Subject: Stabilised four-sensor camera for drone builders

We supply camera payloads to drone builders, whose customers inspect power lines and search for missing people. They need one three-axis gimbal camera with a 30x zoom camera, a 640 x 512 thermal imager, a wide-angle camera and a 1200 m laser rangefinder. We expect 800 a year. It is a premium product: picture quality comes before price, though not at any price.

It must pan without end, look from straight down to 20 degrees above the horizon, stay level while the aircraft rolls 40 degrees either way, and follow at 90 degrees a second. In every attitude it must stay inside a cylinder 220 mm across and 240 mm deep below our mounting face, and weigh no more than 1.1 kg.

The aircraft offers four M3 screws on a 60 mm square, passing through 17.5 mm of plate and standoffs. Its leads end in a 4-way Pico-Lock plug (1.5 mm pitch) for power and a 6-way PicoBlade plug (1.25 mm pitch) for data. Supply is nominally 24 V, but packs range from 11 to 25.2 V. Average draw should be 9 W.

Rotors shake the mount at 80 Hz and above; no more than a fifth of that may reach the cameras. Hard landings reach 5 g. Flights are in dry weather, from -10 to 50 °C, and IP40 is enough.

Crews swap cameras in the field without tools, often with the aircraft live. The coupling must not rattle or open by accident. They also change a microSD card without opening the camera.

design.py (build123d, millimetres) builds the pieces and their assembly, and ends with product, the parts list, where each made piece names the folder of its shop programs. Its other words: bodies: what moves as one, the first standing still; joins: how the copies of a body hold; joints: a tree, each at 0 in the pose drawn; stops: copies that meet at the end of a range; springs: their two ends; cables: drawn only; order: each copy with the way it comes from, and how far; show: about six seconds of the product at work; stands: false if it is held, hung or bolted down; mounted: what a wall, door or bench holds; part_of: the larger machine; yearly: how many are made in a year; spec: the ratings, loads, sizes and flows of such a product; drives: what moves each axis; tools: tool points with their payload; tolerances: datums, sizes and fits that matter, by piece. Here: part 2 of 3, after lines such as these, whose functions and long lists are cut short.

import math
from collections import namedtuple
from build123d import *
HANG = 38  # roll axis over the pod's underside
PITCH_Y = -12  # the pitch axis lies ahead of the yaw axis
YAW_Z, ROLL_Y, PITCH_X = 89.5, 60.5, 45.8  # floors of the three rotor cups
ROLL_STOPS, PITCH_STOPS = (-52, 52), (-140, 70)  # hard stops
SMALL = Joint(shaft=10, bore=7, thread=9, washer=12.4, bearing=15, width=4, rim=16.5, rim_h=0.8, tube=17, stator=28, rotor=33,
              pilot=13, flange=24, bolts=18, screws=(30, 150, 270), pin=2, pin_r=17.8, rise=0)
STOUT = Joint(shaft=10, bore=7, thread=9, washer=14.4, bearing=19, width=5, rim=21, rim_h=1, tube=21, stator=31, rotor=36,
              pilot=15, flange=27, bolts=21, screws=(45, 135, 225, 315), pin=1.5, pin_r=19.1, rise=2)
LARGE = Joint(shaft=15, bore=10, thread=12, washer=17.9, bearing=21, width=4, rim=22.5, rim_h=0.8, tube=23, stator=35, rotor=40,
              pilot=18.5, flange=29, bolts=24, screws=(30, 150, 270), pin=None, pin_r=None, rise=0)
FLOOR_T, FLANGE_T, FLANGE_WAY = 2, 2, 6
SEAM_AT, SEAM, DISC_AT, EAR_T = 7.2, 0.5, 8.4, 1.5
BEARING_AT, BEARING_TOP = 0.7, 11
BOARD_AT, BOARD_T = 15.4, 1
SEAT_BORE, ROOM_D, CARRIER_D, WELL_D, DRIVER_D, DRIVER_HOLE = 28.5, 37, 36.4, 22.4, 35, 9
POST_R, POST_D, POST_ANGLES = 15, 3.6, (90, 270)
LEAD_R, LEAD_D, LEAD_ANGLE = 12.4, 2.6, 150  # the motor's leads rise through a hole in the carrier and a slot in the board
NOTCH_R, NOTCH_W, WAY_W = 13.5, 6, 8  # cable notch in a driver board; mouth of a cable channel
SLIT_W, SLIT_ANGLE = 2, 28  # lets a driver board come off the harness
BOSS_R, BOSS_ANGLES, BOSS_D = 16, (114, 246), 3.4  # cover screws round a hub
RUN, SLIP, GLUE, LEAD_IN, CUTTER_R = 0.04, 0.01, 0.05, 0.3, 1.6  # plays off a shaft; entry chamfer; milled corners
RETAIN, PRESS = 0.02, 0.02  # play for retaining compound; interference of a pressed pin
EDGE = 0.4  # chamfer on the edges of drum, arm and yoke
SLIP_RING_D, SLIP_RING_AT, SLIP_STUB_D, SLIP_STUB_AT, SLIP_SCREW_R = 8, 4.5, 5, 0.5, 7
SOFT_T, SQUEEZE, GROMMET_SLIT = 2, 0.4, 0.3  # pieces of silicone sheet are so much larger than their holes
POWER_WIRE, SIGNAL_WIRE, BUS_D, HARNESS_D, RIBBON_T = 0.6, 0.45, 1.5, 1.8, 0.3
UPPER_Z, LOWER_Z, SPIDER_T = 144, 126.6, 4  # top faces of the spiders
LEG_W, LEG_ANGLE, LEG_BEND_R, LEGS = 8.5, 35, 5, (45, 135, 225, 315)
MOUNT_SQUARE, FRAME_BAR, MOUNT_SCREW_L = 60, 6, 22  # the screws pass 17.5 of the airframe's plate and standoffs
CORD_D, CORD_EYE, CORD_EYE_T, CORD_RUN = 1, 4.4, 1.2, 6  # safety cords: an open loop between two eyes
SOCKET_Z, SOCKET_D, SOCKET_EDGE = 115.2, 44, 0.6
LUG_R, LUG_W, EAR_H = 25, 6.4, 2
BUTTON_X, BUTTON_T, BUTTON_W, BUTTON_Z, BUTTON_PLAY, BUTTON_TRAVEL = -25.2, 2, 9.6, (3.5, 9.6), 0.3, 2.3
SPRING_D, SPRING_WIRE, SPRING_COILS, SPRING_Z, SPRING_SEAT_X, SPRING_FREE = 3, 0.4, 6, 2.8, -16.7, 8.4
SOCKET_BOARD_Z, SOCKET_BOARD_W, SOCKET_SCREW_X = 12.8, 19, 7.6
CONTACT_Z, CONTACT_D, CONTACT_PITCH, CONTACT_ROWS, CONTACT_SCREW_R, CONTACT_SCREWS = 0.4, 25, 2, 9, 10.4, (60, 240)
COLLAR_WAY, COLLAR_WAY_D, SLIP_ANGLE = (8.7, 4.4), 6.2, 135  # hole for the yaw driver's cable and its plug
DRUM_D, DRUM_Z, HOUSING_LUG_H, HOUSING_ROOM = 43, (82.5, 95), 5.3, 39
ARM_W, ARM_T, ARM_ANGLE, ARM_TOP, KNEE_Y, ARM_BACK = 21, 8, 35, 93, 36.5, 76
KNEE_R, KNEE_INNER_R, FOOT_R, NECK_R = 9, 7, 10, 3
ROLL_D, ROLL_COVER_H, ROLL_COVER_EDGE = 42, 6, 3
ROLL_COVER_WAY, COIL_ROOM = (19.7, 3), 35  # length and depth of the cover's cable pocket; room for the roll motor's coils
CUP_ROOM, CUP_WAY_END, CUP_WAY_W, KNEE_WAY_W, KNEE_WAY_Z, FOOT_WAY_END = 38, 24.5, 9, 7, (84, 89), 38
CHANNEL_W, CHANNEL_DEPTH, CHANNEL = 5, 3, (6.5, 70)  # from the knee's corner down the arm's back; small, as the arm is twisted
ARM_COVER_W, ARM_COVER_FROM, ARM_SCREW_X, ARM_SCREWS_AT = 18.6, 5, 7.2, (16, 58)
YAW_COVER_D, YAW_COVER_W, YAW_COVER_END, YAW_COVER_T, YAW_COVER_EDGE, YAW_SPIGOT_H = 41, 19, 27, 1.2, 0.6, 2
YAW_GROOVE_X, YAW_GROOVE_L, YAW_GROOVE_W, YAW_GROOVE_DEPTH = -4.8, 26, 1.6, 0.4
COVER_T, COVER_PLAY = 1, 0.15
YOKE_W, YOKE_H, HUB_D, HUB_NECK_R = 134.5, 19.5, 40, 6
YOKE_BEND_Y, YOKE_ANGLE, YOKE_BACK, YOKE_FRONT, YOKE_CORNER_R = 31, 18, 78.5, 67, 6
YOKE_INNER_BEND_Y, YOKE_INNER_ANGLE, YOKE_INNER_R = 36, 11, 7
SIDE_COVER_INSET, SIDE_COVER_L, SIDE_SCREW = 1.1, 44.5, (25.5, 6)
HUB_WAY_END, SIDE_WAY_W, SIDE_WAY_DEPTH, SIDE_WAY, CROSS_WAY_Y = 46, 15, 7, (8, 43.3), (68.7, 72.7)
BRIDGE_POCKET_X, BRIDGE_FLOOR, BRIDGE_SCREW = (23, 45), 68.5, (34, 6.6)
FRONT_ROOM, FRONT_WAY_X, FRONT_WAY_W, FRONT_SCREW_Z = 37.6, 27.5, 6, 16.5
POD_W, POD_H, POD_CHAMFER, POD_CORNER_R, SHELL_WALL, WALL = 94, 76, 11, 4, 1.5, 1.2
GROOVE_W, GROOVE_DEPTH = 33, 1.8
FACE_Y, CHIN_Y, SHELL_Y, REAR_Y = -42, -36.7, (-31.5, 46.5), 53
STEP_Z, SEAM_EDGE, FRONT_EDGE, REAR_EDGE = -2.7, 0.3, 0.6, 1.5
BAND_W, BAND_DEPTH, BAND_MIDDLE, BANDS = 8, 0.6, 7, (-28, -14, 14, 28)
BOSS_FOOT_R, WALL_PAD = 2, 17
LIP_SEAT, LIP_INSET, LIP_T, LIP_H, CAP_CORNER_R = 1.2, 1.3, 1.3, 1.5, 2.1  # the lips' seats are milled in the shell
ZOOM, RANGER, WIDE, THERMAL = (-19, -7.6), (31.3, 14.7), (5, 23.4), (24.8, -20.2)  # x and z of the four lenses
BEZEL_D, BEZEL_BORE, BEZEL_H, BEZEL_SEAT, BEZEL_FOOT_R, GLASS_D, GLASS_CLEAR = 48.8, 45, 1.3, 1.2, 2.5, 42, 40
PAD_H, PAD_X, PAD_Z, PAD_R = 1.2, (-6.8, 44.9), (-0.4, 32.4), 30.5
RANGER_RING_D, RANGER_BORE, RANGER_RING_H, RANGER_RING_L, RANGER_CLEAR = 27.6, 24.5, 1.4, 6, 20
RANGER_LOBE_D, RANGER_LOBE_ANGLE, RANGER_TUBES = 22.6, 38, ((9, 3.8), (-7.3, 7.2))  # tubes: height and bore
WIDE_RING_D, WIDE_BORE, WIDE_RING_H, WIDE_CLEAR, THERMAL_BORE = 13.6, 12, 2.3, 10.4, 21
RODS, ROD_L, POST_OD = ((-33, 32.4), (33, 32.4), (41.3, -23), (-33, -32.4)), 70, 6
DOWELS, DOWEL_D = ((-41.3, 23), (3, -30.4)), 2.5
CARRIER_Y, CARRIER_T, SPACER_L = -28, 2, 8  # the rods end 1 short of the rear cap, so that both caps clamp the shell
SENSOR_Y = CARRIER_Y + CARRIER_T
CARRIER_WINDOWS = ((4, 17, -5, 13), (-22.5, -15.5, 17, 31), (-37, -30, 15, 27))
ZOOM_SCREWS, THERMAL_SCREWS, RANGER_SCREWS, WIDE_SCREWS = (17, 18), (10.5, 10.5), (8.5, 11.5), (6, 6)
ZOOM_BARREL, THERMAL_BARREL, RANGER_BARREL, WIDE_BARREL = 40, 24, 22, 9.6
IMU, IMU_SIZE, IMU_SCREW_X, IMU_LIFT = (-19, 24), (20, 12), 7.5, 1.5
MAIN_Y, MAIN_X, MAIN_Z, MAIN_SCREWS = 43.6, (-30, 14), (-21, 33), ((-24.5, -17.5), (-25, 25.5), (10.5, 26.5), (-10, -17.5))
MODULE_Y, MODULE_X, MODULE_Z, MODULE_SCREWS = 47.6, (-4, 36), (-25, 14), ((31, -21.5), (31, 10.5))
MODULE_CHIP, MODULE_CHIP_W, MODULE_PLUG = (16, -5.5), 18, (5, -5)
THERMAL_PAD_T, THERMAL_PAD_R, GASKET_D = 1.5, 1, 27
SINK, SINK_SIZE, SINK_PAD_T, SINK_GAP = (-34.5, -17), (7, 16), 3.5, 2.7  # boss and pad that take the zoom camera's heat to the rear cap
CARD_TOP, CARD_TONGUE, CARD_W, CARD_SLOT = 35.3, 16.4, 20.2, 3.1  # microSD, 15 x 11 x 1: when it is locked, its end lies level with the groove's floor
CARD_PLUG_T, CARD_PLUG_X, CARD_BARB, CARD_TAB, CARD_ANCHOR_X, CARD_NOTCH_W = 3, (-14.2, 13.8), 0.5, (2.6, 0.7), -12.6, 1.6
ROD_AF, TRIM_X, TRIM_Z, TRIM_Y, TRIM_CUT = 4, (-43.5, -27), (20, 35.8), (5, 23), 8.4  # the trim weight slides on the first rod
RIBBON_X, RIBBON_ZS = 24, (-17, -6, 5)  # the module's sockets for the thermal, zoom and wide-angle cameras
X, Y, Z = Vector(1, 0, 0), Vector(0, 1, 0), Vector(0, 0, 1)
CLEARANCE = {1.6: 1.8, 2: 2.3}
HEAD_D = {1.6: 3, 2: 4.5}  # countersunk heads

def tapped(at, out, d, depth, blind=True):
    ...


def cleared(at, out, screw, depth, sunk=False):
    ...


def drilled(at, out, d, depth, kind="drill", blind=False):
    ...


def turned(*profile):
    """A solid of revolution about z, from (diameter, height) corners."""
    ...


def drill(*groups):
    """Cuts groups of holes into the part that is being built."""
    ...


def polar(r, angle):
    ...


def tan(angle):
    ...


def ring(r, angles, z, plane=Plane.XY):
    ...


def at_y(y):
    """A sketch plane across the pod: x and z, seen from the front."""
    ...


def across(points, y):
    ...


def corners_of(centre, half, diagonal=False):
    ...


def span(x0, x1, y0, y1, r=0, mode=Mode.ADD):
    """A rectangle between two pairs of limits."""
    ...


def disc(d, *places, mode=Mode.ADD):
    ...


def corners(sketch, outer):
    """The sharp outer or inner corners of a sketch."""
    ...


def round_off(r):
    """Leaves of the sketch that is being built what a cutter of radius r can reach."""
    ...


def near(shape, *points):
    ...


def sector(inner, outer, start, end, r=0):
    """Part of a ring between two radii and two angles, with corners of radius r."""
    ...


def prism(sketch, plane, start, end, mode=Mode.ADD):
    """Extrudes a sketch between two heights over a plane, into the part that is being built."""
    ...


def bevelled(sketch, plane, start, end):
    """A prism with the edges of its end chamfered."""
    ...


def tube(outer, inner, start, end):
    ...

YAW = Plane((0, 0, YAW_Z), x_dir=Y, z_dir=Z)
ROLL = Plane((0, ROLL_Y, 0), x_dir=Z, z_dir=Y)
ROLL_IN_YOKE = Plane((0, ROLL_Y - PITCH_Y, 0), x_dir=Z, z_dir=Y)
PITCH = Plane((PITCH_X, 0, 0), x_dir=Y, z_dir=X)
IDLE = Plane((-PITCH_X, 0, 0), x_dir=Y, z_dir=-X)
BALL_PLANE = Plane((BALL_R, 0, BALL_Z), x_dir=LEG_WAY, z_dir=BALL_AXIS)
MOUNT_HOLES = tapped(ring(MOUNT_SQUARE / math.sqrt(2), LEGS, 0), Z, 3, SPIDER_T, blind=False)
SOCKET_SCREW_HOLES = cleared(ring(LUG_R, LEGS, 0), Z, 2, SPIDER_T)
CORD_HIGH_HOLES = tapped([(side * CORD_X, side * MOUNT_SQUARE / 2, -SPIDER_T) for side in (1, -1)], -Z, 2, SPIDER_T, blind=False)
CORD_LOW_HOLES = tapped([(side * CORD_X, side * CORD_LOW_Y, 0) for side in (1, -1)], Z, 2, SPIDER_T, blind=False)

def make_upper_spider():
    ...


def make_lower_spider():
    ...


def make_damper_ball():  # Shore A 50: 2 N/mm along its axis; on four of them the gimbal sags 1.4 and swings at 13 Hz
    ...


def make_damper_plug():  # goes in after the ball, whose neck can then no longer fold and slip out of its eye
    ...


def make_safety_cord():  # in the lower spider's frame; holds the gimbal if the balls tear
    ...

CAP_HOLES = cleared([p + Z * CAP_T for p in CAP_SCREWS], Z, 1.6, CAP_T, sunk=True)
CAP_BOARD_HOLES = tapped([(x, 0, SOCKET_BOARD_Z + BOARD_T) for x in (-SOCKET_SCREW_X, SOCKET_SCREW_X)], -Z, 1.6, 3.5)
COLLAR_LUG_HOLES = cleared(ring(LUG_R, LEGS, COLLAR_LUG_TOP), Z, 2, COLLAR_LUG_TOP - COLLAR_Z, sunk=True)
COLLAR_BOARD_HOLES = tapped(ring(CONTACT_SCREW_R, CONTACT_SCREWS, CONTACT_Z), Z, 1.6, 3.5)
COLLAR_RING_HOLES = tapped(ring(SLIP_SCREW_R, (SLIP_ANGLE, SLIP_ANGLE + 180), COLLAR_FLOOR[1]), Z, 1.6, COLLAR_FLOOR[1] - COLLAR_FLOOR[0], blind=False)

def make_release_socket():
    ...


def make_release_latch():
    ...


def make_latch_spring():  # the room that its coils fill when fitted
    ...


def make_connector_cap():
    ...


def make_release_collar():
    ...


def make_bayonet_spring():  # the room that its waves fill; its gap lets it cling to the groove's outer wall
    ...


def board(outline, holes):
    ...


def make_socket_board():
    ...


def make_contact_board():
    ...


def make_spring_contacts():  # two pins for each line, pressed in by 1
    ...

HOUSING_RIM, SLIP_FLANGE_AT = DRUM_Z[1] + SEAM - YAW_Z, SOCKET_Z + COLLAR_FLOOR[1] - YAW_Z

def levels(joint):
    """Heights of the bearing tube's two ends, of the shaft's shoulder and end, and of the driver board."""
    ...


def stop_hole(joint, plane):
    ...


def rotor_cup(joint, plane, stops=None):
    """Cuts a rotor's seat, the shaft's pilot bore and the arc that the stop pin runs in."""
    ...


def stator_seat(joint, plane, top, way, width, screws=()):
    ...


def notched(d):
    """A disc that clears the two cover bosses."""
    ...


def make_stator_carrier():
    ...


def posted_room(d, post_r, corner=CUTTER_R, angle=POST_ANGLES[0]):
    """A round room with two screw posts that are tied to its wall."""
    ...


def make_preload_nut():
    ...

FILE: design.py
def make_slip_ring_body():
    with BuildPart() as body:
        add(tube(SLIP_RING_D, 0, SLIP_RING_AT, SLIP_FLANGE_AT))
        with BuildSketch(Plane.XY.offset(SLIP_FLANGE_AT)):
            with Locations(Location((0, 0), SLIP_ANGLE)):
                SlotCenterToCenter(2 * SLIP_SCREW_R, 4.4)
            disc(SLIP_RING_D + 2)
            disc(CLEARANCE[1.6], *[(p.X, p.Y) for p in COLLAR_RING_HOLES.at], mode=Mode.SUBTRACT)
        extrude(amount=1)
        add(tube(SLIP_STUB_D, 0, SLIP_RING_AT, SLIP_RING_AT + 12), mode=Mode.SUBTRACT)
    return body.part


def make_slip_ring_rotor():
    return tube(SLIP_STUB_D - RUN, 0, SLIP_STUB_AT, SLIP_RING_AT + 12)


def make_driver_board():  # the yaw joint's comes off once the collar has lifted the slip ring out of its hole
    with BuildSketch() as outline:
        add(notched(DRIVER_D))
        span(NOTCH_R, DRIVER_D, -NOTCH_W / 2, NOTCH_W / 2, 1, mode=Mode.SUBTRACT)
        disc(DRIVER_HOLE, mode=Mode.SUBTRACT)
        with Locations(Location((0, 0), SLIT_ANGLE)):
            span(0, DRIVER_D, -SLIT_W / 2, SLIT_W / 2, mode=Mode.SUBTRACT)
        with Locations(Location((0, 0), LEAD_ANGLE)):
            span(LEAD_R - LEAD_D / 2, DRIVER_D, -LEAD_D / 2, LEAD_D / 2, 1, mode=Mode.SUBTRACT)
    return board(outline.sketch, [polar(POST_R, angle) for angle in POST_ANGLES])


# ================================================================ arm; origin where the yaw and roll axes cross
ARM_DOWN = Vector(0, *polar(1, ARM_ANGLE - 90))
ARM_FACE = Plane((0, KNEE_Y, ARM_TOP), x_dir=X, z_dir=X.cross(ARM_DOWN))  # the arm's back; its y runs down the arm
ARM_FRONT = ROLL_Y + SEAM_AT + SEAM
FOOT_Z = ARM_TOP - (ARM_BACK - KNEE_Y) / tan(ARM_ANGLE)
ARM_COVER_END = ROLL_D / 2 + 2 * COVER_PLAY
ARM_SCREWS = [ARM_FACE.from_local_coords((x, y, 0)) for y in ARM_SCREWS_AT for x in (-ARM_SCREW_X, ARM_SCREW_X)]
ARM_HOLES = tapped(ARM_SCREWS, ARM_FACE.z_dir, 1.6, 3.5)
ARM_COVER_HOLES = cleared([p + ARM_FACE.z_dir * COVER_T for p in ARM_SCREWS], ARM_FACE.z_dir, 1.6, COVER_T, sunk=True)
ROLL_BOSS_HOLES = tapped(ring(BOSS_R, BOSS_ANGLES, ARM_BACK - ROLL_Y, ROLL), Y, 1.6, 4.6)
ROLL_COVER_HOLES = cleared(ring(BOSS_R, BOSS_ANGLES, ROLL_COVER_H), Z, 1.6, ROLL_COVER_H, sunk=True)


def keyhole(d, width, length, r):
    """A disc with a tail along x."""
    with BuildSketch() as outline:
        disc(d)
        span(0, length, -width / 2, width / 2)
        fillet(corners(outline, outer=False), r)
    return outline.sketch


def cup_room():
    with BuildSketch() as room:
        add(keyhole(CUP_ROOM, CUP_WAY_W, CUP_WAY_END, 2))
        fillet(corners(room, outer=True), 2.6)
    return room.sketch


def make_arm():
    shift = ARM_T / math.cos(math.radians(ARM_ANGLE))
    knee = (KNEE_Y - shift + (ARM_TOP - DRUM_Z[0]) * tan(ARM_ANGLE), DRUM_Z[0])
    foot = (ARM_FRONT, ARM_TOP - (ARM_FRONT - KNEE_Y + shift) / tan(ARM_ANGLE))
    with BuildPart() as arm:
        with BuildSketch(Plane.YZ) as side:
            Polygon((0, ARM_TOP), (0, DRUM_Z[0]), knee, foot, (ARM_FRONT, 0), (ARM_BACK, 0), (ARM_BACK, FOOT_Z), (KNEE_Y, ARM_TOP), align=None)
            fillet(near(side, (KNEE_Y, ARM_TOP)), KNEE_R)
            fillet(near(side, knee), KNEE_INNER_R)
            fillet(near(side, foot, (ARM_BACK, FOOT_Z)), FOOT_R)
        extrude(amount=ARM_W / 2, both=True)
        chamfer(arm.faces().filter_by(Axis.X).edges(), EDGE)
        add(turned((0, ARM_TOP), (DRUM_D, ARM_TOP), (DRUM_D, DRUM_Z[1] - EDGE), (DRUM_D - 2 * EDGE, DRUM_Z[1]), (0, DRUM_Z[1])))
        add(bevelled(keyhole(DRUM_D, ARM_W, DRUM_D / 2 + NECK_R, NECK_R), YAW, ARM_TOP - YAW_Z, DRUM_Z[0] - YAW_Z))
        prism(keyhole(ROLL_D, ARM_W, ROLL_D / 2 + NECK_R, NECK_R), ROLL, ARM_FRONT - ROLL_Y, ARM_BACK - ROLL_Y)
        rotor_cup(LARGE, YAW)
        stator_seat(STOUT, ROLL, ARM_BACK - ROLL_Y, FOOT_WAY_END, CHANNEL_W)
        with Locations(ROLL):
            add(tube(COIL_ROOM, 0, SEAM_AT, DISC_AT), mode=Mode.SUBTRACT)
        # The harness runs under the cup, through the knee and down the back
        prism(cup_room(), YAW, DRUM_Z[0] - YAW_Z, -FLOOR_T, Mode.SUBTRACT)
        with BuildSketch(at_y(CUP_WAY_END - 3)):
            with Locations((0, sum(KNEE_WAY_Z) / 2)):
                SlotOverall(KNEE_WAY_W, KNEE_WAY_Z[1] - KNEE_WAY_Z[0])
        extrude(amount=-ARM_BACK, mode=Mode.SUBTRACT)
        with BuildSketch(ARM_FACE):
            span(-CHANNEL_W / 2, CHANNEL_W / 2, *CHANNEL, 2.1)
        extrude(amount=-CHANNEL_DEPTH, mode=Mode.SUBTRACT)
        drill(ARM_HOLES, ROLL_BOSS_HOLES, stop_hole(STOUT, ROLL))
    return arm.part


def make_yaw_cover():  # in the yaw frame, from the drum's underside
    with BuildPart() as cover:
        with BuildSketch() as outline:
            add(keyhole(YAW_COVER_D, YAW_COVER_W, YAW_COVER_END, NECK_R + 1))
            fillet(corners(outline, outer=True), 1)
        extrude(amount=-YAW_COVER_T)
        chamfer(cover.faces().sort_by(Axis.Z)[0].edges(), YAW_COVER_EDGE)
        with BuildSketch():  # spigot, open toward the cable's way
            add(sector(CUP_ROOM / 2 - 1.2, CUP_ROOM / 2 - GLUE, 25, 335))
        extrude(amount=YAW_SPIGOT_H)
        with BuildSketch(Plane.XY.offset(-YAW_COVER_T)):
            with Locations((YAW_GROOVE_L / 2 - 0.8, -YAW_GROOVE_X)):
                SlotOverall(YAW_GROOVE_L, YAW_GROOVE_W)
        extrude(amount=YAW_GROOVE_DEPTH, mode=Mode.SUBTRACT)
    return cover.part


def make_arm_cover():
    top = ARM_FACE.from_local_coords((0, ARM_COVER_FROM, 0))
    over = ARM_FACE.from_local_coords((0, ARM_COVER_FROM, COVER_T))
    corner = (ARM_BACK + COVER_T, FOOT_Z + COVER_T * tan(ARM_ANGLE / 2))
    with BuildPart() as cover:
        with BuildSketch(Plane.YZ) as side:
            Polygon((top.Y, top.Z), (ARM_BACK, FOOT_Z), (ARM_BACK, ARM_COVER_END), (corner[0], ARM_COVER_END), corner, (over.Y, over.Z), align=None)
            fillet(near(side, (ARM_BACK, FOOT_Z)), FOOT_R)
            fillet(near(side, corner), FOOT_R + COVER_T)
        extrude(amount=ARM_COVER_W / 2, both=True)
        drill(ARM_COVER_HOLES)
    return cover.part


def make_roll_cover():  # in the roll frame, from the arm's back
    with BuildPart() as cover:
        add(turned((0, 0), (ROLL_D, 0), (ROLL_D, ROLL_COVER_H - ROLL_COVER_EDGE), (ROLL_D - 2 * ROLL_COVER_EDGE, ROLL_COVER_H), (0, ROLL_COVER_H)))
        with BuildSketch() as room:
            disc(DRIVER_D + 0.6)
            disc(BOSS_D + 1.6, *[polar(BOSS_R + 0.8, angle) for angle in BOSS_ANGLES], mode=Mode.SUBTRACT)
            fillet(corners(room, outer=True), CUTTER_R)
        extrude(amount=ROLL_COVER_H - COVER_T, mode=Mode.SUBTRACT)
        with BuildSketch():  # where the cables rise out of the arm
            span(0, ROLL_COVER_WAY[0], -NOTCH_W / 2, NOTCH_W / 2, CUTTER_R)
        extrude(amount=ROLL_COVER_WAY[1], mode=Mode.SUBTRACT)
        drill(ROLL_COVER_HOLES)
    return cover.part


# ================================================================ yoke; origin in the middle of the pitch axis
YOKE_X, HUB_X = YOKE_W / 2, PITCH_X + SEAM_AT + SEAM
HUB_TOP = YOKE_X - PITCH_X
YOKE_WAY = Vector(*polar(1, 90 + YOKE_ANGLE), 0)
YOKE_FACE = Plane((YOKE_X, YOKE_BEND_Y, 0), x_dir=YOKE_WAY, z_dir=YOKE_WAY.cross(Z))  # the slanted side; its x runs aft
OTHER_SIDE = Rot(0, 180, 0)
SIDE_SCREWS = [*[polar(BOSS_R, angle) for angle in BOSS_ANGLES], SIDE_SCREW, (SIDE_SCREW[0], -SIDE_SCREW[1])]
SIDE_COVER_HOLES = cleared([(YOKE_X, y, z) for y, z in SIDE_SCREWS], X, 1.6, COVER_T, sunk=True)
BRIDGE_SCREWS = [(side * BRIDGE_SCREW[0], k * BRIDGE_SCREW[1]) for side in (1, -1) for k in (1, -1)]
BRIDGE_HOLES = tapped(across(BRIDGE_SCREWS, YOKE_BACK - COVER_T), Y, 1.6, 3.5)
BRIDGE_COVER_HOLES = cleared([(0, k * BRIDGE_SCREW[1], COVER_T) for k in (1, -1)], Z, 1.6, COVER_T, sunk=True)
FRONT_HOLES = tapped([(0, YOKE_FRONT, k * FRONT_SCREW_Z) for k in (1, -1)], -Y, 1.6, 3.5)
HUB_COVER_HOLES = cleared([(0, k * FRONT_SCREW_Z, COVER_T) for k in (1, -1)], Z, 1.6, COVER_T, sunk=True)
BRIDGE_COVER_SIZE = BRIDGE_POCKET_X[1] - BRIDGE_POCKET_X[0] + 2.4, YOKE_H - 2 * SIDE_COVER_INSET


def side_holes(plane):
    return tapped([plane.from_local_coords((*p, HUB_TOP - COVER_T)) for p in SIDE_SCREWS], plane.z_dir, 1.6, 3.5)


def side_outline(inset, length):
    """A hub and its arm as seen from the side."""
    return keyhole(HUB_D - 2 * inset, YOKE_H - 2 * inset, length, HUB_NECK_R + inset)


def yoke_plan():
    outer = (YOKE_X - (YOKE_BACK - YOKE_BEND_Y) * tan(YOKE_ANGLE), YOKE_BACK)
    inner = (HUB_X - (YOKE_FRONT - YOKE_INNER_BEND_Y) * tan(YOKE_INNER_ANGLE), YOKE_FRONT)
    with BuildSketch() as plan:
        Polygon((HUB_X, 0), (YOKE_X, 0), (YOKE_X, YOKE_BEND_Y), outer, (0, YOKE_BACK), (0, YOKE_FRONT), inner, (HUB_X, YOKE_INNER_BEND_Y), align=None)
        fillet(near(plan, outer), YOKE_CORNER_R)
        fillet(near(plan, inner, (HUB_X, YOKE_INNER_BEND_Y)), YOKE_INNER_R)
        mirror(about=Plane.YZ)
    return plan.sketch


def make_yoke():
    inset = SIDE_COVER_INSET - COVER_PLAY
    half = YOKE_H / 2 - inset
    with BuildPart() as slanted:  # what is cut from one slanted side
        with BuildSketch(YOKE_FACE):
            span(-4, SIDE_COVER_L + COVER_PLAY, -half, half, CUTTER_R)
        extrude(amount=-COVER_T)
        with BuildSketch(YOKE_FACE):
            span(*SIDE_WAY, -SIDE_WAY_W / 2, SIDE_WAY_W / 2, 2.6)
        extrude(amount=-SIDE_WAY_DEPTH)
        with BuildSketch(Plane.YZ.offset(BRIDGE_POCKET_X[1] - 3)):  # through the corner into the bridge
            span(*CROSS_WAY_Y, -WAY_W / 2, WAY_W / 2, CUTTER_R)
        extrude(amount=YOKE_X)
    with BuildPart() as yoke:
        prism(yoke_plan(), Plane.XY, -YOKE_H / 2, YOKE_H / 2)
        chamfer(yoke.faces().filter_by(Axis.Z).edges(), EDGE)
        for plane in (PITCH, IDLE):
            add(bevelled(side_outline(0, HUB_D / 2 + 2), plane, SEAM_AT + SEAM, HUB_TOP))
        with BuildSketch(at_y(YOKE_FRONT)) as hub:
            disc(ROLL_D)
            Rectangle(ROLL_D + 2 * NECK_R, YOKE_H)
            fillet(corners(hub, outer=False), NECK_R)
        extrude(amount=YOKE_FRONT - YOKE_BACK)
        with Locations(ROLL_IN_YOKE):
            add(tube(ROLL_D, 0, 0, SEAM_AT))
        rotor_cup(STOUT, ROLL_IN_YOKE, ROLL_STOPS)
        for plane in (PITCH, IDLE):
            prism(side_outline(inset, YOKE_BEND_Y), plane, HUB_TOP - COVER_T, HUB_TOP, Mode.SUBTRACT)
            stator_seat(SMALL, plane, HUB_TOP, HUB_WAY_END, SIDE_WAY_W, SIDE_SCREWS[2:])
            drill(side_holes(plane))
        with Locations(Location(), OTHER_SIDE):
            add(slanted.part, mode=Mode.SUBTRACT)
        with BuildSketch(at_y(YOKE_FRONT)):  # for the roll shaft's flange and the harness
            add(posted_room(FRONT_ROOM, FRONT_SCREW_Z, 2.1))
            RectangleRounded(2 * FRONT_WAY_X, FRONT_WAY_W, 2.6)
        extrude(amount=YOKE_FRONT - ROLL_IN_YOKE.origin.Y + FLOOR_T, mode=Mode.SUBTRACT)
        with BuildSketch(at_y(YOKE_BACK)):  # the bridge's covers and pockets
            with Locations((BRIDGE_SCREW[0], 0), (-BRIDGE_SCREW[0], 0)):
                RectangleRounded(*[size + 2 * COVER_PLAY for size in BRIDGE_COVER_SIZE], 2.1)
        extrude(amount=COVER_T, mode=Mode.SUBTRACT)
        with BuildSketch(at_y(YOKE_BACK)) as pockets:
            for side in (1, -1):
                span(*[side * x for x in BRIDGE_POCKET_X], -SIDE_WAY_W / 2, SIDE_WAY_W / 2)
            disc(POST_D + 0.4, *BRIDGE_SCREWS, mode=Mode.SUBTRACT)
            fillet(corners(pockets, outer=True), 2.1)
        extrude(amount=YOKE_BACK - BRIDGE_FLOOR, mode=Mode.SUBTRACT)
        drill(BRIDGE_HOLES, FRONT_HOLES, stop_hole(SMALL, IDLE))
    return yoke.part


SIDE_BEND_R = 1
SIDE_SETBACK = (SIDE_BEND_R + COVER_T) * tan(YOKE_ANGLE / 2)


def side_cover_end():
    half = YOKE_H / 2 - SIDE_COVER_INSET
    with BuildSketch() as end:
        span(SIDE_SETBACK, SIDE_COVER_L, -half, half)
        fillet(end.vertices().group_by(Axis.X)[-1], CUTTER_R)
    return end.sketch


def make_side_cover():
    start, half = YOKE_BEND_Y - SIDE_SETBACK, YOKE_H / 2 - SIDE_COVER_INSET
    with BuildPart() as cover:
        prism(side_outline(SIDE_COVER_INSET, start), PITCH, HUB_TOP - COVER_T, HUB_TOP)
        with BuildSketch(at_y(start)):
            span(YOKE_X - COVER_T, YOKE_X, -half, half)
        revolve(axis=Axis((YOKE_X - COVER_T - SIDE_BEND_R, start, 0), Z), revolution_arc=YOKE_ANGLE)
        prism(side_cover_end(), YOKE_FACE, -COVER_T, 0)
        drill(SIDE_COVER_HOLES)
    return cover.part


def make_bridge_cover():
    with BuildPart() as cover:
        with BuildSketch():
            RectangleRounded(*BRIDGE_COVER_SIZE, 2)
        extrude(amount=COVER_T)
        drill(BRIDGE_COVER_HOLES)
    return cover.part


def make_hub_cover():
    with BuildPart() as cover:
        with BuildSketch() as outline:
            disc(ROLL_D - 2)
            RectangleRounded(2 * FRONT_WAY_X + 4, 2 * FRONT_WAY_W, 2)
            fillet(corners(outline, outer=False), NECK_R)
        extrude(amount=COVER_T)
        drill(HUB_COVER_HOLES)
    return cover.part


# ================================================================ pod; origin in the middle of the pitch axis
PAD_Y, ROD_END = FACE_Y - PAD_H, SENSOR_Y + ROD_L
CAP_FLOOR = REAR_Y - WALL
STEP_FOOT = STEP_Z - (CHIN_Y - FACE_Y)
ZOOM_POINTS, THERMAL_POINTS = corners_of(ZOOM, ZOOM_SCREWS), corners_of(THERMAL, THERMAL_SCREWS)
RANGER_POINTS = corners_of(RANGER, (-RANGER_SCREWS[0], RANGER_SCREWS[1]), diagonal=True)
WIDE_POINTS = corners_of(WIDE, WIDE_SCREWS, diagonal=True)
IMU_POINTS = corners_of(IMU, (IMU_SCREW_X, 0), diagonal=True)
ROD_HOLES = tapped(across(RODS, CARRIER_Y), Y, 2, 4.6)
DOWEL_HOLES = drilled(across(DOWELS, CARRIER_Y), Y, DOWEL_D - PRESS, 4, "ream", blind=True)
CARRIER_M2_HOLES = cleared(across([*RODS, *ZOOM_POINTS, *THERMAL_POINTS, *RANGER_POINTS], SENSOR_Y), Y, 2, CARRIER_T)
CARRIER_WIDE_HOLES = cleared(across(WIDE_POINTS, SENSOR_Y), Y, 1.6, CARRIER_T)
CARRIER_DOWEL_HOLE = drilled(across(DOWELS[:1], SENSOR_Y), Y, DOWEL_D + 0.03, CARRIER_T, "ream")
IMU_HOLES = tapped(across(IMU_POINTS, SENSOR_Y + IMU_LIFT), Y, 1.6, CARRIER_T + IMU_LIFT, blind=False)
REAR_HOLES = cleared(across(RODS, REAR_Y), Y, 2, REAR_Y - SHELL_Y[1] + LIP_H, sunk=True)
MAIN_HOLES = tapped(across(MAIN_SCREWS, MAIN_Y + BOARD_T), -Y, 1.6, 3.5)
MODULE_HOLES = tapped(across(MODULE_SCREWS, MODULE_Y + BOARD_T), -Y, 1.6, 2.5)
TRIM_BORE = drilled(across(RODS[:1], TRIM_Y[1]), Y, 4.7, TRIM_Y[1] - TRIM_Y[0])
TRIM_HOLE = tapped([(TRIM_X[1], TRIM_Y[1] - 3, RODS[0][1])], X, 2, TRIM_X[1] - RODS[0][0] - 1, blind=False)  # a bent key reaches it when the rear cap is off


def pod_outline(inset=0):
    """The pod's section, or one that lies so far inside it."""
    x, z, skew = POD_W / 2 - inset, POD_H / 2 - inset, inset * tan(22.5)
    cut, rim = POD_CHAMFER - inset + skew, GROOVE_W / 2 + skew
    quarter = [(x, z - cut), (x - cut, z), (rim, z), (rim - GROOVE_DEPTH, z - GROOVE_DEPTH)]
    half = quarter + [(-a, b) for a, b in reversed(quarter)]
    with BuildSketch() as outline:
        Polygon(*half, *[(-a, -b) for a, b in half], align=None)
        fillet(corners(outline, outer=False), CUTTER_R + inset)
        fillet([v for v in corners(outline, outer=True) if abs(v.X) < GROOVE_W], CUTTER_R)
        fillet(corners(outline, outer=True), max(POD_CORNER_R - inset, CUTTER_R))
    return outline.sketch


def shell_section():
    """The extruded section: both sides are thick where the bosses are milled from them."""
    with BuildSketch() as section:
        add(pod_outline())
        RectangleRounded(2 * (PITCH_X + SEAM_AT + 0.5), HUB_D + 2 * BOSS_FOOT_R + 1, 1)
        add(pod_outline(SHELL_WALL), mode=Mode.SUBTRACT)
        for side in (1, -1):
            span(side * (PITCH_X - FLOOR_T), side * (POD_W / 2 - 1), -WALL_PAD, WALL_PAD)
    return section.sketch


def band_planes():
    """The four chamfers, each with its y along the pod."""
    x, z = (POD_W - POD_CHAMFER) / 2, (POD_H - POD_CHAMFER) / 2
    return [Plane((i * x, 0, k * z), x_dir=(k, 0, -i), z_dir=(i, 0, k)) for i in (1, -1) for k in (1, -1)]


def make_pod_shell():
    foot = POD_W / 2 - PITCH_X
    with BuildPart() as boss:
        with BuildSketch(Plane.XZ) as half:
            span(0, HUB_D / 2, 0, SEAM_AT)
            span(0, HUB_D / 2 + BOSS_FOOT_R, 0, foot + BOSS_FOOT_R)
            disc(2 * BOSS_FOOT_R, (HUB_D / 2 + BOSS_FOOT_R, foot + BOSS_FOOT_R), mode=Mode.SUBTRACT)
        revolve(axis=Axis.Z)
    with BuildPart() as shell:
        prism(pod_outline(), Plane.XZ, -SHELL_Y[1], -SHELL_Y[0])
        chamfer(shell.faces().filter_by(Axis.Y).edges(), SEAM_EDGE)
        prism(pod_outline(SHELL_WALL), Plane.XZ, -SHELL_Y[1], -SHELL_Y[0], Mode.SUBTRACT)
        for end, way in zip(SHELL_Y, (Y, -Y)):  # the lips' seats
            extrude(at_y(end) * pod_outline(LIP_SEAT), amount=LIP_H + 0.2, dir=way, mode=Mode.SUBTRACT)
        for plane, stops in ((PITCH, None), (IDLE, [-angle for angle in reversed(PITCH_STOPS)])):
            with BuildSketch(plane.offset(-FLOOR_T)):  # floor of the cup
                Rectangle(2 * WALL_PAD, 2 * WALL_PAD)
            extrude(amount=FLOOR_T)
            with Locations(plane):
                add(boss.part)
            rotor_cup(SMALL, plane, stops)
        with BuildSketch(*band_planes()):
            with Locations(*[(0, BAND_MIDDLE + y) for y in BANDS]):
                Rectangle(2 * POD_CHAMFER, BAND_W)
        extrude(amount=-BAND_DEPTH, mode=Mode.SUBTRACT)
        with BuildSketch(at_y(SHELL_Y[1])):  # slot for the microSD card, and a notch for its plug's anchor
            span(-CARD_W / 2, CARD_W / 2, 0, POD_H)
            span(CARD_ANCHOR_X - CARD_NOTCH_W / 2, CARD_ANCHOR_X + CARD_NOTCH_W / 2, 0, POD_H)
        extrude(amount=CARD_SLOT, mode=Mode.SUBTRACT)
    return shell.part


def cap_room(posts, above=-POD_H):
    """The pocket in a cap, round posts that are tied to the wall."""
    with BuildSketch() as room:
        add(pod_outline(LIP_INSET + LIP_T))
        span(-POD_W, POD_W, -2 * POD_H, above, mode=Mode.SUBTRACT)
        for x, z in posts:
            way = (0 if x > 0 else 180) if abs(x) > POD_W / 2 - POST_OD else math.copysign(90, z)
            with Locations(Location((x, z), way) * Location((POST_OD / 2, 0))):
                SlotCenterToCenter(POST_OD, POST_OD, mode=Mode.SUBTRACT)
        round_off(CAP_CORNER_R)
    return room.sketch

def pad_outline():
    (left, right), (low, high) = PAD_X, PAD_Z
    with BuildSketch() as outline:
        Polygon((left, low), (right - 6, low), (right, low + 6), (right, high - 7.4), (right - 7.2, high), (left + 6, high), (left, high - 6.4), align=None)
        disc(2 * PAD_R, ZOOM, mode=Mode.SUBTRACT)
        fillet(corners(outline, outer=True), 1)
    return outline.sketch


def barrel(foot_y, foot_r):
    """The zoom lens's barrel, blended into the face at foot_y; along z from the bezel's seat."""
    height = foot_y - FACE_Y + BEZEL_SEAT
    with BuildPart() as part:
        with BuildSketch(Plane.XZ):
            span(0, BEZEL_D / 2, -height, 0)
            span(0, BEZEL_D / 2 + foot_r, -height, -height + foot_r)
            disc(2 * foot_r, (BEZEL_D / 2 + foot_r, -height + foot_r), mode=Mode.SUBTRACT)
        revolve(axis=Axis.Z)
    return part.part


def lens_plane(centre, y):
    return Plane((centre[0], y, centre[1]), x_dir=X, z_dir=-Y)


def lip(seam, way):
    """What centres a cap in the shell, with its lead-in."""
    with BuildPart() as part:
        extrude(at_y(seam) * pod_outline(LIP_INSET), amount=LIP_H, dir=way)
        chamfer(part.faces().sort_by(Axis((0, 0, 0), way))[-1].edges(), LEAD_IN)
    return part.part


def make_front_cap():
    seat = lens_plane(ZOOM, FACE_Y - BEZEL_SEAT)
    with BuildPart() as brow:  # the upper half, which stands ahead
        prism(pod_outline(), Plane.XZ, -SHELL_Y[0], -FACE_Y)
        chamfer(brow.faces().sort_by(Axis.Y)[0].edges(), FRONT_EDGE)
        with Locations(seat):
            add(barrel(FACE_Y, BEZEL_SEAT))
        with BuildSketch(Plane.YZ):
            Polygon((FACE_Y - 5, STEP_Z + 5), (FACE_Y - 5, -POD_H), (0, -POD_H), (0, STEP_FOOT), (CHIN_Y, STEP_FOOT), align=None)
        extrude(amount=POD_W, both=True, mode=Mode.SUBTRACT)
        prism(pod_outline(), Plane.XZ, -SHELL_Y[0], -SHELL_Y[0] + 1, Mode.SUBTRACT)
    with BuildPart() as cap:
        prism(pod_outline(), Plane.XZ, -SHELL_Y[0], -CHIN_Y)
        chamfer(cap.faces().sort_by(Axis.Y)[0].edges(), FRONT_EDGE)
        chamfer(cap.faces().sort_by(Axis.Y)[-1].edges(), SEAM_EDGE)
        add(brow.part)
        with Locations(seat):
            add(barrel(CHIN_Y, BEZEL_FOOT_R))
        with BuildSketch(at_y(FACE_Y)):
            add(pad_outline())
            offset(amount=PAD_H)
        extrude(amount=PAD_H, taper=45)
        # Inside: lip, pockets and posts
        add(lip(SHELL_Y[0], Y))
        posts = [*RODS, *DOWELS]
        prism(cap_room(posts), Plane.XZ, 0, -CHIN_Y - WALL, Mode.SUBTRACT)
        prism(cap_room(posts, STEP_Z + 0.5), Plane.XZ, 0, -FACE_Y - WALL, Mode.SUBTRACT)
        with BuildSketch(at_y(CARRIER_Y)):
            disc(POST_OD - 0.6, *posts)
        extrude(amount=CARRIER_Y - SHELL_Y[0])
        with BuildSketch(at_y(SHELL_Y[0])):
            for centre, d in ((ZOOM, BEZEL_BORE), (RANGER, RANGER_BORE), (WIDE, WIDE_BORE), (THERMAL, THERMAL_BORE)):
                disc(d, centre)
        extrude(amount=SHELL_Y[0] - PAD_Y, mode=Mode.SUBTRACT)
        with Locations(lens_plane(THERMAL, CHIN_Y)):
            add(turned((0, 0), (THERMAL_BORE + 1, 0), (THERMAL_BORE, -0.5), (0, -0.5)), mode=Mode.SUBTRACT)
        drill(ROD_HOLES, DOWEL_HOLES)
    return cap.part


def make_rear_cap():
    with BuildPart() as cap:
        prism(pod_outline(), Plane.XZ, -REAR_Y, -SHELL_Y[1])
        chamfer(cap.faces().sort_by(Axis.Y)[-1].edges(), REAR_EDGE)
        chamfer(cap.faces().sort_by(Axis.Y)[0].edges(), SEAM_EDGE)
        # Inside: lip, pocket and posts
        add(lip(SHELL_Y[1], -Y))
        prism(cap_room(RODS), Plane.XZ, -CAP_FLOOR, 0, Mode.SUBTRACT)
        with BuildSketch(at_y(SHELL_Y[1])):
            span(-GROOVE_W / 2, GROOVE_W / 2, 0, POD_H)
        extrude(amount=LIP_H, mode=Mode.SUBTRACT)
        block(SINK, SINK_SIZE, THERMAL_PAD_R, ZOOM_END + SINK_GAP, CAP_FLOOR)
        for holes in (MAIN_HOLES, MODULE_HOLES):
            with BuildSketch(at_y(CAP_FLOOR)):
                disc(POST_D + 0.4, *[(p.X, p.Z) for p in holes.at])
            extrude(amount=CAP_FLOOR - holes.at[0].Y)
        drill(REAR_HOLES, MAIN_HOLES, MODULE_HOLES)
    return cap.part


# Lens rings and glasses: z looks forward, from the face that the ring seats on
def ring_outside(bore, back, d, height):
    """A spigot for the cap's bore, and the collar that stands on the cap."""
    return [(bore - GLUE - 2 * LEAD_IN, back), (bore - GLUE, back + LEAD_IN), (bore - GLUE, 0), (d, 0), (d, height - SEAM_EDGE), (d - 2 * SEAM_EDGE, height)]


GLASS_AT, WIDE_GLASS_AT = BEZEL_H - 2.3, WIDE_RING_H - 1.4
BEZEL_BACK, WIDE_BACK, RANGER_BACK = -3.5, -2.5, RANGER_RING_H - RANGER_RING_L
BEZEL_OUTSIDE = ring_outside(BEZEL_BORE, BEZEL_BACK, BEZEL_D, BEZEL_H)
WIDE_OUTSIDE = ring_outside(WIDE_BORE, WIDE_BACK, WIDE_RING_D, WIDE_RING_H)
RANGER_OUTSIDE = ring_outside(RANGER_BORE, RANGER_BACK, RANGER_RING_D, RANGER_RING_H)
BEZEL_INSIDE = [(BEZEL_D - 1.6, BEZEL_H), (GLASS_CLEAR, GLASS_AT + 0.3), (GLASS_CLEAR, GLASS_AT), (GLASS_D + 0.1, GLASS_AT), (GLASS_D + 0.1, BEZEL_BACK)]
WIDE_INSIDE = [(WIDE_CLEAR + 0.1, WIDE_RING_H), (WIDE_CLEAR + 0.1, WIDE_GLASS_AT), (WIDE_BARREL + 0.3, WIDE_GLASS_AT), (WIDE_BARREL + 0.3, WIDE_BACK)]


def make_zoom_bezel():
    return turned(*BEZEL_OUTSIDE, *BEZEL_INSIDE)


def make_wide_ring():
    return turned(*WIDE_OUTSIDE, *WIDE_INSIDE)


def ranger_opening():
    with BuildSketch() as opening:
        disc(RANGER_CLEAR)
        with PolarLocations(0, 2, 90):
            add(sector(RANGER_CLEAR / 2 - 3, RANGER_LOBE_D / 2, -RANGER_LOBE_ANGLE, RANGER_LOBE_ANGLE))
        for z, d in RANGER_TUBES:
            disc(d + 1.6, (0, z), mode=Mode.SUBTRACT)
        fillet(corners(opening, outer=True), 0.8)
        for z, d in RANGER_TUBES:
            disc(d, (0, z))
    return opening.sketch


def make_ranger_ring():
    with BuildPart() as part:
        add(turned((0, RANGER_BACK), *RANGER_OUTSIDE, (0, RANGER_RING_H)))
        prism(ranger_opening(), Plane.XY, RANGER_BACK, RANGER_RING_H, Mode.SUBTRACT)
    return part.part


def dome(d, clear, edge, crown):
    """A lens with a flat rim outside its clear diameter; the rim's front lies on z = 0."""
    with BuildPart() as lens:
        with BuildSketch(Plane.XZ):
            with BuildLine():
                Polyline(*dict.fromkeys([(0, crown), (0, -edge), (d / 2, -edge), (d / 2, 0), (clear / 2, 0)]))
                TangentArc((0, crown), (clear / 2, 0), tangent=(1, 0))
            make_face()
        revolve(axis=Axis.Z)
    return lens.part


def window(d, clear, edge, crown):
    """A dome that is hollowed to an even thickness, so that it leaves the focus of the camera behind it alone."""
    with BuildPart() as glass:
        add(dome(d, clear, edge, crown))
        with Locations((0, 0, -edge - 0.1)):
            add(dome(d, clear, edge, crown), mode=Mode.SUBTRACT)
    return glass.part


def make_zoom_glass():
    return window(GLASS_D, GLASS_CLEAR - 0.2, 1.2, 2.2)


def make_wide_glass():
    return window(WIDE_CLEAR, WIDE_CLEAR, 1, 0.7)


def make_sensor_carrier():
    with BuildPart() as carrier:
        with BuildSketch(at_y(SENSOR_Y)):
            add(pod_outline(SHELL_WALL + 0.5))
            for centre, d in ((ZOOM, ZOOM_BARREL), (THERMAL, THERMAL_BARREL), (RANGER, RANGER_BARREL), (WIDE, WIDE_BARREL)):
                disc(d + 0.6, centre, mode=Mode.SUBTRACT)
            for window in CARRIER_WINDOWS:
                span(*window, 2.6, mode=Mode.SUBTRACT)
            with Locations(Location(DOWELS[1], math.degrees(math.atan2(DOWELS[1][1] - DOWELS[0][1], DOWELS[1][0] - DOWELS[0][0])))):
                SlotOverall(DOWEL_D + 1, DOWEL_D + 0.06, mode=Mode.SUBTRACT)
        extrude(amount=CARRIER_T)
        with BuildSketch(at_y(SENSOR_Y)):
            disc(POST_D + 0.4, *IMU_POINTS)
        extrude(amount=-IMU_LIFT)
        drill(CARRIER_M2_HOLES, CARRIER_WIDE_HOLES, CARRIER_DOWEL_HOLE, IMU_HOLES)
    return carrier.part


# The four sensors, in the pod's frame: each has its barrel through the carrier and its body behind it
THERMAL_Y, GASKET_T, GASKET_GAP, PAD_GAP = SENSOR_Y + SPACER_L, 2, 1.4, 1.2
ZOOM_END, THERMAL_END, RANGER_END, WIDE_END = 36, 6, -4, -19
ZOOM_HOLES = tapped(across(ZOOM_POINTS, SENSOR_Y), -Y, 2, 4.5)
THERMAL_HOLES = tapped(across(THERMAL_POINTS, THERMAL_Y), -Y, 2, 4.5)
RANGER_HOLES = tapped(across(RANGER_POINTS, SENSOR_Y), -Y, 2, 4.5)
WIDE_HOLES = tapped(across(WIDE_POINTS, SENSOR_Y), -Y, 1.6, 4.5)


def block(centre, size, r, start, end):
    with BuildSketch() as outline:
        with Locations(centre):
            RectangleRounded(*size, r)
    prism(outline.sketch, Plane.XZ, -end, -start)


def lens_barrel(centre, d, front, back, clear, deep):
    """A barrel with its front lens set back in it."""
    with Locations(lens_plane(centre, front)):
        add(turned((0, front - back), (d, front - back), (d, 0), (clear + 1, 0), (clear, -deep), (0, -deep)))
        with Locations((0, 0, -deep)):
            add(dome(clear - 2, clear - 2, 0.5, clear / 12))


def make_zoom_camera():
    with BuildPart() as camera:
        block(ZOOM, (ZOOM_BARREL, 42), 3, SENSOR_Y, SENSOR_Y + 8)
        lens_barrel(ZOOM, ZOOM_BARREL, FACE_Y + 1.4, SENSOR_Y, 37, 3.3)
        with Locations(lens_plane(ZOOM, SENSOR_Y)):
            add(turned((0, 0), (38, 0), (38, -12), (32, -20), (32, SENSOR_Y - ZOOM_END), (0, SENSOR_Y - ZOOM_END)))
        for place, start in (((12, 12), 2), ((12, -12), 12), ((-12, 12), 8)):  # zoom, focus and iris drives
            block((ZOOM[0] + place[0], ZOOM[1] + place[1]), (12, 12), 4, start, ZOOM_END - 6)
        block(ZOOM, (38, 38), 3, ZOOM_END - 6, ZOOM_END)  # image sensor and its board, under a metal back
        drill(ZOOM_HOLES)
    return camera.part


def make_thermal_camera():
    with BuildPart() as camera:
        block(THERMAL, (26, 26), 2.5, THERMAL_Y, THERMAL_Y + 7)
        block(THERMAL, (21, 21), 2, THERMAL_Y, THERMAL_END)
        lens_barrel(THERMAL, THERMAL_BARREL, CHIN_Y + WALL + GASKET_GAP, THERMAL_Y, 19, 3.6)
        drill(THERMAL_HOLES)
    return camera.part


def make_rangefinder():
    with BuildPart() as unit:
        block((RANGER[0] - 0.5, RANGER[1]), (RANGER_BARREL - 1, 28), 2, SENSOR_Y, RANGER_END)
        lens_barrel(RANGER, RANGER_BARREL, PAD_Y + RANGER_RING_L - RANGER_RING_H + 0.3, SENSOR_Y, 19, 1.7)
        drill(RANGER_HOLES)
    return unit.part


def make_wide_camera():
    with BuildPart() as camera:
        block(WIDE, (16, 16), 2, SENSOR_Y, WIDE_END)
        lens_barrel(WIDE, WIDE_BARREL, PAD_Y - 0.4, SENSOR_Y, 7.5, 0.7)
        drill(WIDE_HOLES)
    return camera.part


def make_lens_gasket():
    return tube(GASKET_D, THERMAL_BORE, 0, GASKET_T)


def make_processor_module():  # in the pod's frame
    with BuildPart() as module:
        with BuildSketch(at_y(MODULE_Y + BOARD_T)):
            span(*MODULE_X, *MODULE_Z, 2)
            disc(CLEARANCE[1.6], *MODULE_SCREWS, mode=Mode.SUBTRACT)
        extrude(amount=BOARD_T)
        block(MODULE_CHIP, (MODULE_CHIP_W, MODULE_CHIP_W), 0.5, MODULE_Y + BOARD_T, CAP_FLOOR - PAD_GAP)
        block(MODULE_PLUG, (3.8, 9.6), 0.3, MAIN_Y + BOARD_T, MODULE_Y)
        for z in RIBBON_ZS:
            block((RIBBON_X, z), (5, 9), 0.3, MODULE_Y - 1.5, MODULE_Y)
    return module.part


def pad(size, thickness):
    with BuildPart() as part:
        with BuildSketch():
            RectangleRounded(*size, THERMAL_PAD_R)
        extrude(amount=thickness)
    return part.part


def make_thermal_pad():
    return pad((MODULE_CHIP_W, MODULE_CHIP_W), THERMAL_PAD_T)


def make_camera_pad():  # 5 W/m K
    return pad(SINK_SIZE, SINK_PAD_T)


def make_trim_weight():  # in the pod's frame
    with BuildPart() as weight:
        with BuildSketch(at_y(TRIM_Y[1])) as outline:
            span(*TRIM_X, *TRIM_Z)
            chamfer(near(outline, (TRIM_X[0], TRIM_Z[1])), TRIM_CUT)
            fillet(outline.vertices(), 1)
        extrude(amount=TRIM_Y[1] - TRIM_Y[0])
        drill(TRIM_BORE, TRIM_HOLE)
    return weight.part


def make_main_board():  # x and y are the pod's x and z
    with BuildSketch() as outline:
        span(*MAIN_X, *MAIN_Z, 2)
        span(-CARD_TONGUE / 2, CARD_TONGUE / 2, 0, CARD_TOP, 1)  # takes the card's socket up into the shell's slot
        fillet(corners(outline, outer=False), 1)
    return board(outline.sketch, MAIN_SCREWS)


def make_inertial_board():
    with BuildSketch() as outline:
        RectangleRounded(*IMU_SIZE, 1)
    return board(outline.sketch, [(-IMU_SCREW_X, 0), (IMU_SCREW_X, 0)])


# ================================================================ pieces of silicone sheet, at their free size
def soft(outline, thickness=SOFT_T):
    with BuildPart() as part:
        with BuildSketch():
            add(outline)
        extrude(amount=thickness)
    return part.part


def slit():
    """A grommet goes over its cable from the side."""
    span(-GROMMET_SLIT / 2, GROMMET_SLIT / 2, 0, WAY_W, mode=Mode.SUBTRACT)


# Squeezed into its way, a grommet closes on the cable: it keeps it off the edges, and its twist off the plugs
def make_collar_grommet():
    with BuildSketch() as outline:
        disc(COLLAR_WAY_D + SQUEEZE)
        disc(BUS_D, mode=Mode.SUBTRACT)
        slit()
    return soft(outline.sketch)


def make_knee_grommet():
    with BuildSketch() as outline:
        SlotOverall(KNEE_WAY_W + SQUEEZE, KNEE_WAY_Z[1] - KNEE_WAY_Z[0] + SQUEEZE)
        SlotCenterToCenter(2, HARNESS_D, mode=Mode.SUBTRACT)  # for two cables
        slit()
    return soft(outline.sketch)


def make_yoke_grommet():
    with BuildSketch() as outline:
        RectangleRounded(CROSS_WAY_Y[1] - CROSS_WAY_Y[0] + SQUEEZE, WAY_W + SQUEEZE, CUTTER_R + SQUEEZE / 2)
        disc(HARNESS_D, mode=Mode.SUBTRACT)
        slit()
    return soft(outline.sketch)


def make_slip_ring_bush():  # turns the slip ring's rotor, and gives where the two axes differ
    return tube(LARGE.bore + SQUEEZE, SLIP_STUB_D - SQUEEZE, 0, SOFT_T)


def make_card_plug():  # its head lies in the pod's groove; a barb on each side of the card hooks under the wall
    leg, under, foot = CARD_W / 2, -SHELL_WALL, -SHELL_WALL - 1.2
    with BuildSketch() as outline:
        Polygon((leg - 1.5, 0), (leg - 1.5, foot), (leg - 0.4, foot), (leg + CARD_BARB, under), (leg, under), (leg, 0), align=None)
        mirror(about=Plane.YZ)
        span(*CARD_PLUG_X, 0, GROOVE_DEPTH - 0.2, 0.5)
        span(CARD_PLUG_X[1] - CARD_TAB[0], CARD_PLUG_X[1], 0, CARD_TAB[1], mode=Mode.SUBTRACT)  # a nail goes under the tab
        with Locations((CARD_ANCHOR_X, 0)):  # the anchor stays in its notch when the plug is swung up
            span(-0.6, 0.6, foot, 0)
            span(-CARD_NOTCH_W, CARD_NOTCH_W, foot, under - 0.1, 0.3)
    return soft(outline.sketch, CARD_PLUG_T)


# ================================================================ standard parts
def screw(head, d, length, key):
    """A screw from its head's (diameter, height) corners, with a socket of that size."""
    top = max(z for _, z in head)
    with BuildPart() as part:
        add(turned((0, top), *head, (d, 0.2 - length), (d - 0.4, -length), (0, -length)))
        with BuildSketch(Plane.XY.offset(top)):
            RegularPolygon(key / 2, 6, major_radius=False)
        extrude(amount=-0.45 * d, mode=Mode.SUBTRACT)
    return part.part


def make_sunk_screw(d, length):
    return screw([(HEAD_D[d], 0), (d, (d - HEAD_D[d]) / 2)], d, length, 0.65 * d)


def make_pan_screw(d, length):
    return screw([(1.2 * d, 0.8 * d), (2 * d, 0.36 * d), (2 * d, 0), (d, 0)], d, length, 0.6 * d)


def make_button_screw():  # M2 x 6, to the pattern of ISO 7380
    return screw([(1.7, 1.2), (2.7, 0.9), (3.5, 0.3), (3.5, 0), (2, 0)], 2, SPIDER_T + EAR_H, 1.3)


def make_mounting_screw():  # ISO 4017 M3
    with BuildPart() as part:
        with BuildSketch():
            RegularPolygon(5.5 / 2, 6, major_radius=False)
        extrude(amount=2)
        add(turned((0, 0), (5.5, 0), (6.4, 0.3), (6.4, 1.7), (5.5, 2), (0, 2)), mode=Mode.INTERSECT)
        add(turned((0, 0), (3, 0), (3, 0.3 - MOUNT_SCREW_L), (2.4, -MOUNT_SCREW_L), (0, -MOUNT_SCREW_L)))
    return part.part


def make_set_screw():  # ISO 4026 M2 x 4
    return screw([(2, 0)], 2, 4, 0.9)


def make_dowel(d, length):  # ISO 2338
    return turned((0, 0), (d - 0.4, 0), (d, 0.2), (d, length - 0.2), (d - 0.4, length), (0, length))


def make_tie_rod():  # hexagon standoff M2, 4 across flats; the stud points to -z
    with BuildPart() as rod:
        with BuildSketch():
            RegularPolygon(ROD_AF / 2, 6, major_radius=False)
        extrude(amount=ROD_L)
        add(tube(2, 0, -6, 0))
        add(tube(2, 0, ROD_L - 6, ROD_L), mode=Mode.SUBTRACT)
    return rod.part


# ================================================================ places
WORLD = Pos(0, 0, HANG)
RELEASE, POD = WORLD * Pos(0, 0, SOCKET_Z), WORLD * Pos(0, PITCH_Y, 0)
AT_YAW, AT_ROLL, AT_PITCH, AT_IDLE = WORLD * YAW.location, WORLD * ROLL.location, POD * PITCH.location, POD * IDLE.location
AT_HOUSING = WORLD * Pos(0, 0, YAW_Z)  # the fixed half of the yaw joint is square to the damper
AT_UPPER, AT_LOWER = WORLD * Pos(0, 0, UPPER_Z), WORLD * Pos(0, 0, LOWER_Z)
MOTORS = ((LARGE, AT_HOUSING), (STOUT, AT_ROLL), (SMALL, AT_PITCH))
AT_BALLS = [WORLD * Rot(0, 0, angle) * BALL_PLANE.location for angle in LEGS]
AT_MAIN = POD * at_y(MAIN_Y + BOARD_T).location
AT_IMU = POD * Plane((IMU[0], SENSOR_Y + IMU_LIFT, IMU[1]), x_dir=X, z_dir=Y).location
AT_ROLL_COVER = AT_ROLL * Pos(0, 0, ARM_BACK - ROLL_Y)
AT_SIDES = [POD, POD * OTHER_SIDE]
AT_BRIDGES = [POD * Plane((side * BRIDGE_SCREW[0], YOKE_BACK - COVER_T, 0), x_dir=X, z_dir=Y).location for side in (1, -1)]
AT_HUB_COVER = POD * at_y(YOKE_FRONT).location
AT_KNEE_WAY = WORLD * Plane((0, CUP_WAY_END + 0.5, sum(KNEE_WAY_Z) / 2), x_dir=X, z_dir=Y).location
AT_CROSS_WAYS = [side * Plane((BRIDGE_POCKET_X[1] + 0.5, sum(CROSS_WAY_Y) / 2, 0), x_dir=Y, z_dir=X).location for side in AT_SIDES]
AT_CARD_SLOT = POD * lens_plane((0, POD_H / 2 - GROOVE_DEPTH), SHELL_Y[1] + (CARD_PLUG_T - CARD_SLOT) / 2).location
AT_YAW_NUT, AT_ROLL_NUT, AT_PITCH_NUT = [place * Pos(0, 0, levels(joint).shoulder) for joint, place in ((LARGE, AT_YAW), *MOTORS[1:])]
YAW_BEARINGS, ROLL_BEARINGS, PITCH_BEARINGS = [[place * Pos(0, 0, BEARING_AT), nut * Rot(180, 0, 0)]
                                               for place, nut in ((AT_YAW, AT_YAW_NUT), (AT_ROLL, AT_ROLL_NUT), (AT_PITCH, AT_PITCH_NUT))]
BEARINGS = [*PITCH_BEARINGS, AT_IDLE * Pos(0, 0, BEARING_TOP) * Rot(180, 0, 0)]


def into(holes, *places, lift=0):
    """Where screws stand in a group of holes, their heads so far over the mouths."""
    return [place * Plane(p + holes.out * lift, z_dir=holes.out).location for place in places for p in holes.at]


def in_each(holes_of, *joints, lift=0):
    """Where screws stand in the same holes of several joints."""
    return [at for joint, place in joints for at in into(holes_of(joint), place, lift=lift)]


def from_front(points, y):
    return [POD * lens_plane(p, y).location for p in points]


if __name__ == "__main__":
    ball, plug, carrier, nut, driver = make_damper_ball(), make_damper_plug(), make_stator_carrier(), make_preload_nut(), make_driver_board()
    side_cover, bridge_cover, rod, mounting_screw = make_side_cover(), make_bridge_cover(), make_tie_rod(), make_mounting_screw()
    cover_screw, board_screw, flange_screw = make_sunk_screw(1.6, 4), make_pan_screw(1.6, 4), make_sunk_screw(2, 4)
    pivots = (*MOTORS[1:], (SMALL, AT_IDLE))
    assembly = Compound(children=[
        AT_UPPER * make_upper_spider(),  # Upper spider-1
        *[place * mounting_screw for place in into(MOUNT_HOLES, AT_UPPER, lift=MOUNT_SCREW_L - SPIDER_T)],  # Mounting screw
        *[place * tube(6, 3.2, 0, 0.5) for place in into(MOUNT_HOLES, AT_UPPER)],  # Mounting washer
        *[place * ball for place in AT_BALLS],  # Damper ball
        *[place * plug for place in AT_BALLS],  # Damper plug
        AT_LOWER * make_lower_spider(),  # Lower spider-1
        RELEASE * make_release_socket(),  # Release socket-1
        *[place * make_button_screw() for place in into(SOCKET_SCREW_HOLES, AT_LOWER)],  # Socket screw
        *[AT_LOWER * Rot(0, 0, turn) * make_safety_cord() for turn in (0, 180)],  # Safety cord
        *[place * make_pan_screw(2, 5) for place in into(CORD_LOW_HOLES, AT_LOWER, lift=CORD_EYE_T) + into(CORD_HIGH_HOLES, AT_UPPER, lift=CORD_EYE_T)],  # Safety cord screw
        RELEASE * make_release_latch(),  # Release latch-1
        RELEASE * Plane((BUTTON_X + BUTTON_T, 0, SPRING_Z), z_dir=X).location * make_latch_spring(),  # Latch spring-1
        RELEASE * make_connector_cap(),  # Connector cap-1
        *[place * cover_screw for place in into(CAP_HOLES, RELEASE)],  # Cap screw
        RELEASE * Pos(0, 0, SOCKET_BOARD_Z) * make_socket_board(),  # Socket board-1
        RELEASE * Pos(0, 0, SOCKET_BOARD_Z) * make_spring_contacts(),  # Spring contacts-1
        *[place * board_screw for place in into(CAP_BOARD_HOLES, RELEASE, lift=BOARD_T)],  # Socket board screw
        RELEASE * make_release_collar(),  # Release collar-1
        RELEASE * make_bayonet_spring(),  # Bayonet spring-1
        *[place * make_sunk_screw(2, 8) for place in into(COLLAR_LUG_HOLES, RELEASE)],  # Lug screw
        RELEASE * Pos(0, 0, CONTACT_Z) * make_contact_board(),  # Contact board-1
        *[place * board_screw for place in into(COLLAR_BOARD_HOLES, RELEASE, lift=BOARD_T)],  # Contact board screw
        AT_HOUSING * make_slip_ring_body(),  # Slip ring body-1
        AT_YAW * make_slip_ring_rotor(),  # Slip ring rotor-1
        *[place * make_pan_screw(1.6, 3) for place in into(COLLAR_RING_HOLES, RELEASE, lift=1)],  # Slip ring screw
        AT_YAW * Pos(0, 0, SLIP_STUB_AT + 0.5) * make_slip_ring_bush(),  # Slip ring bush-1
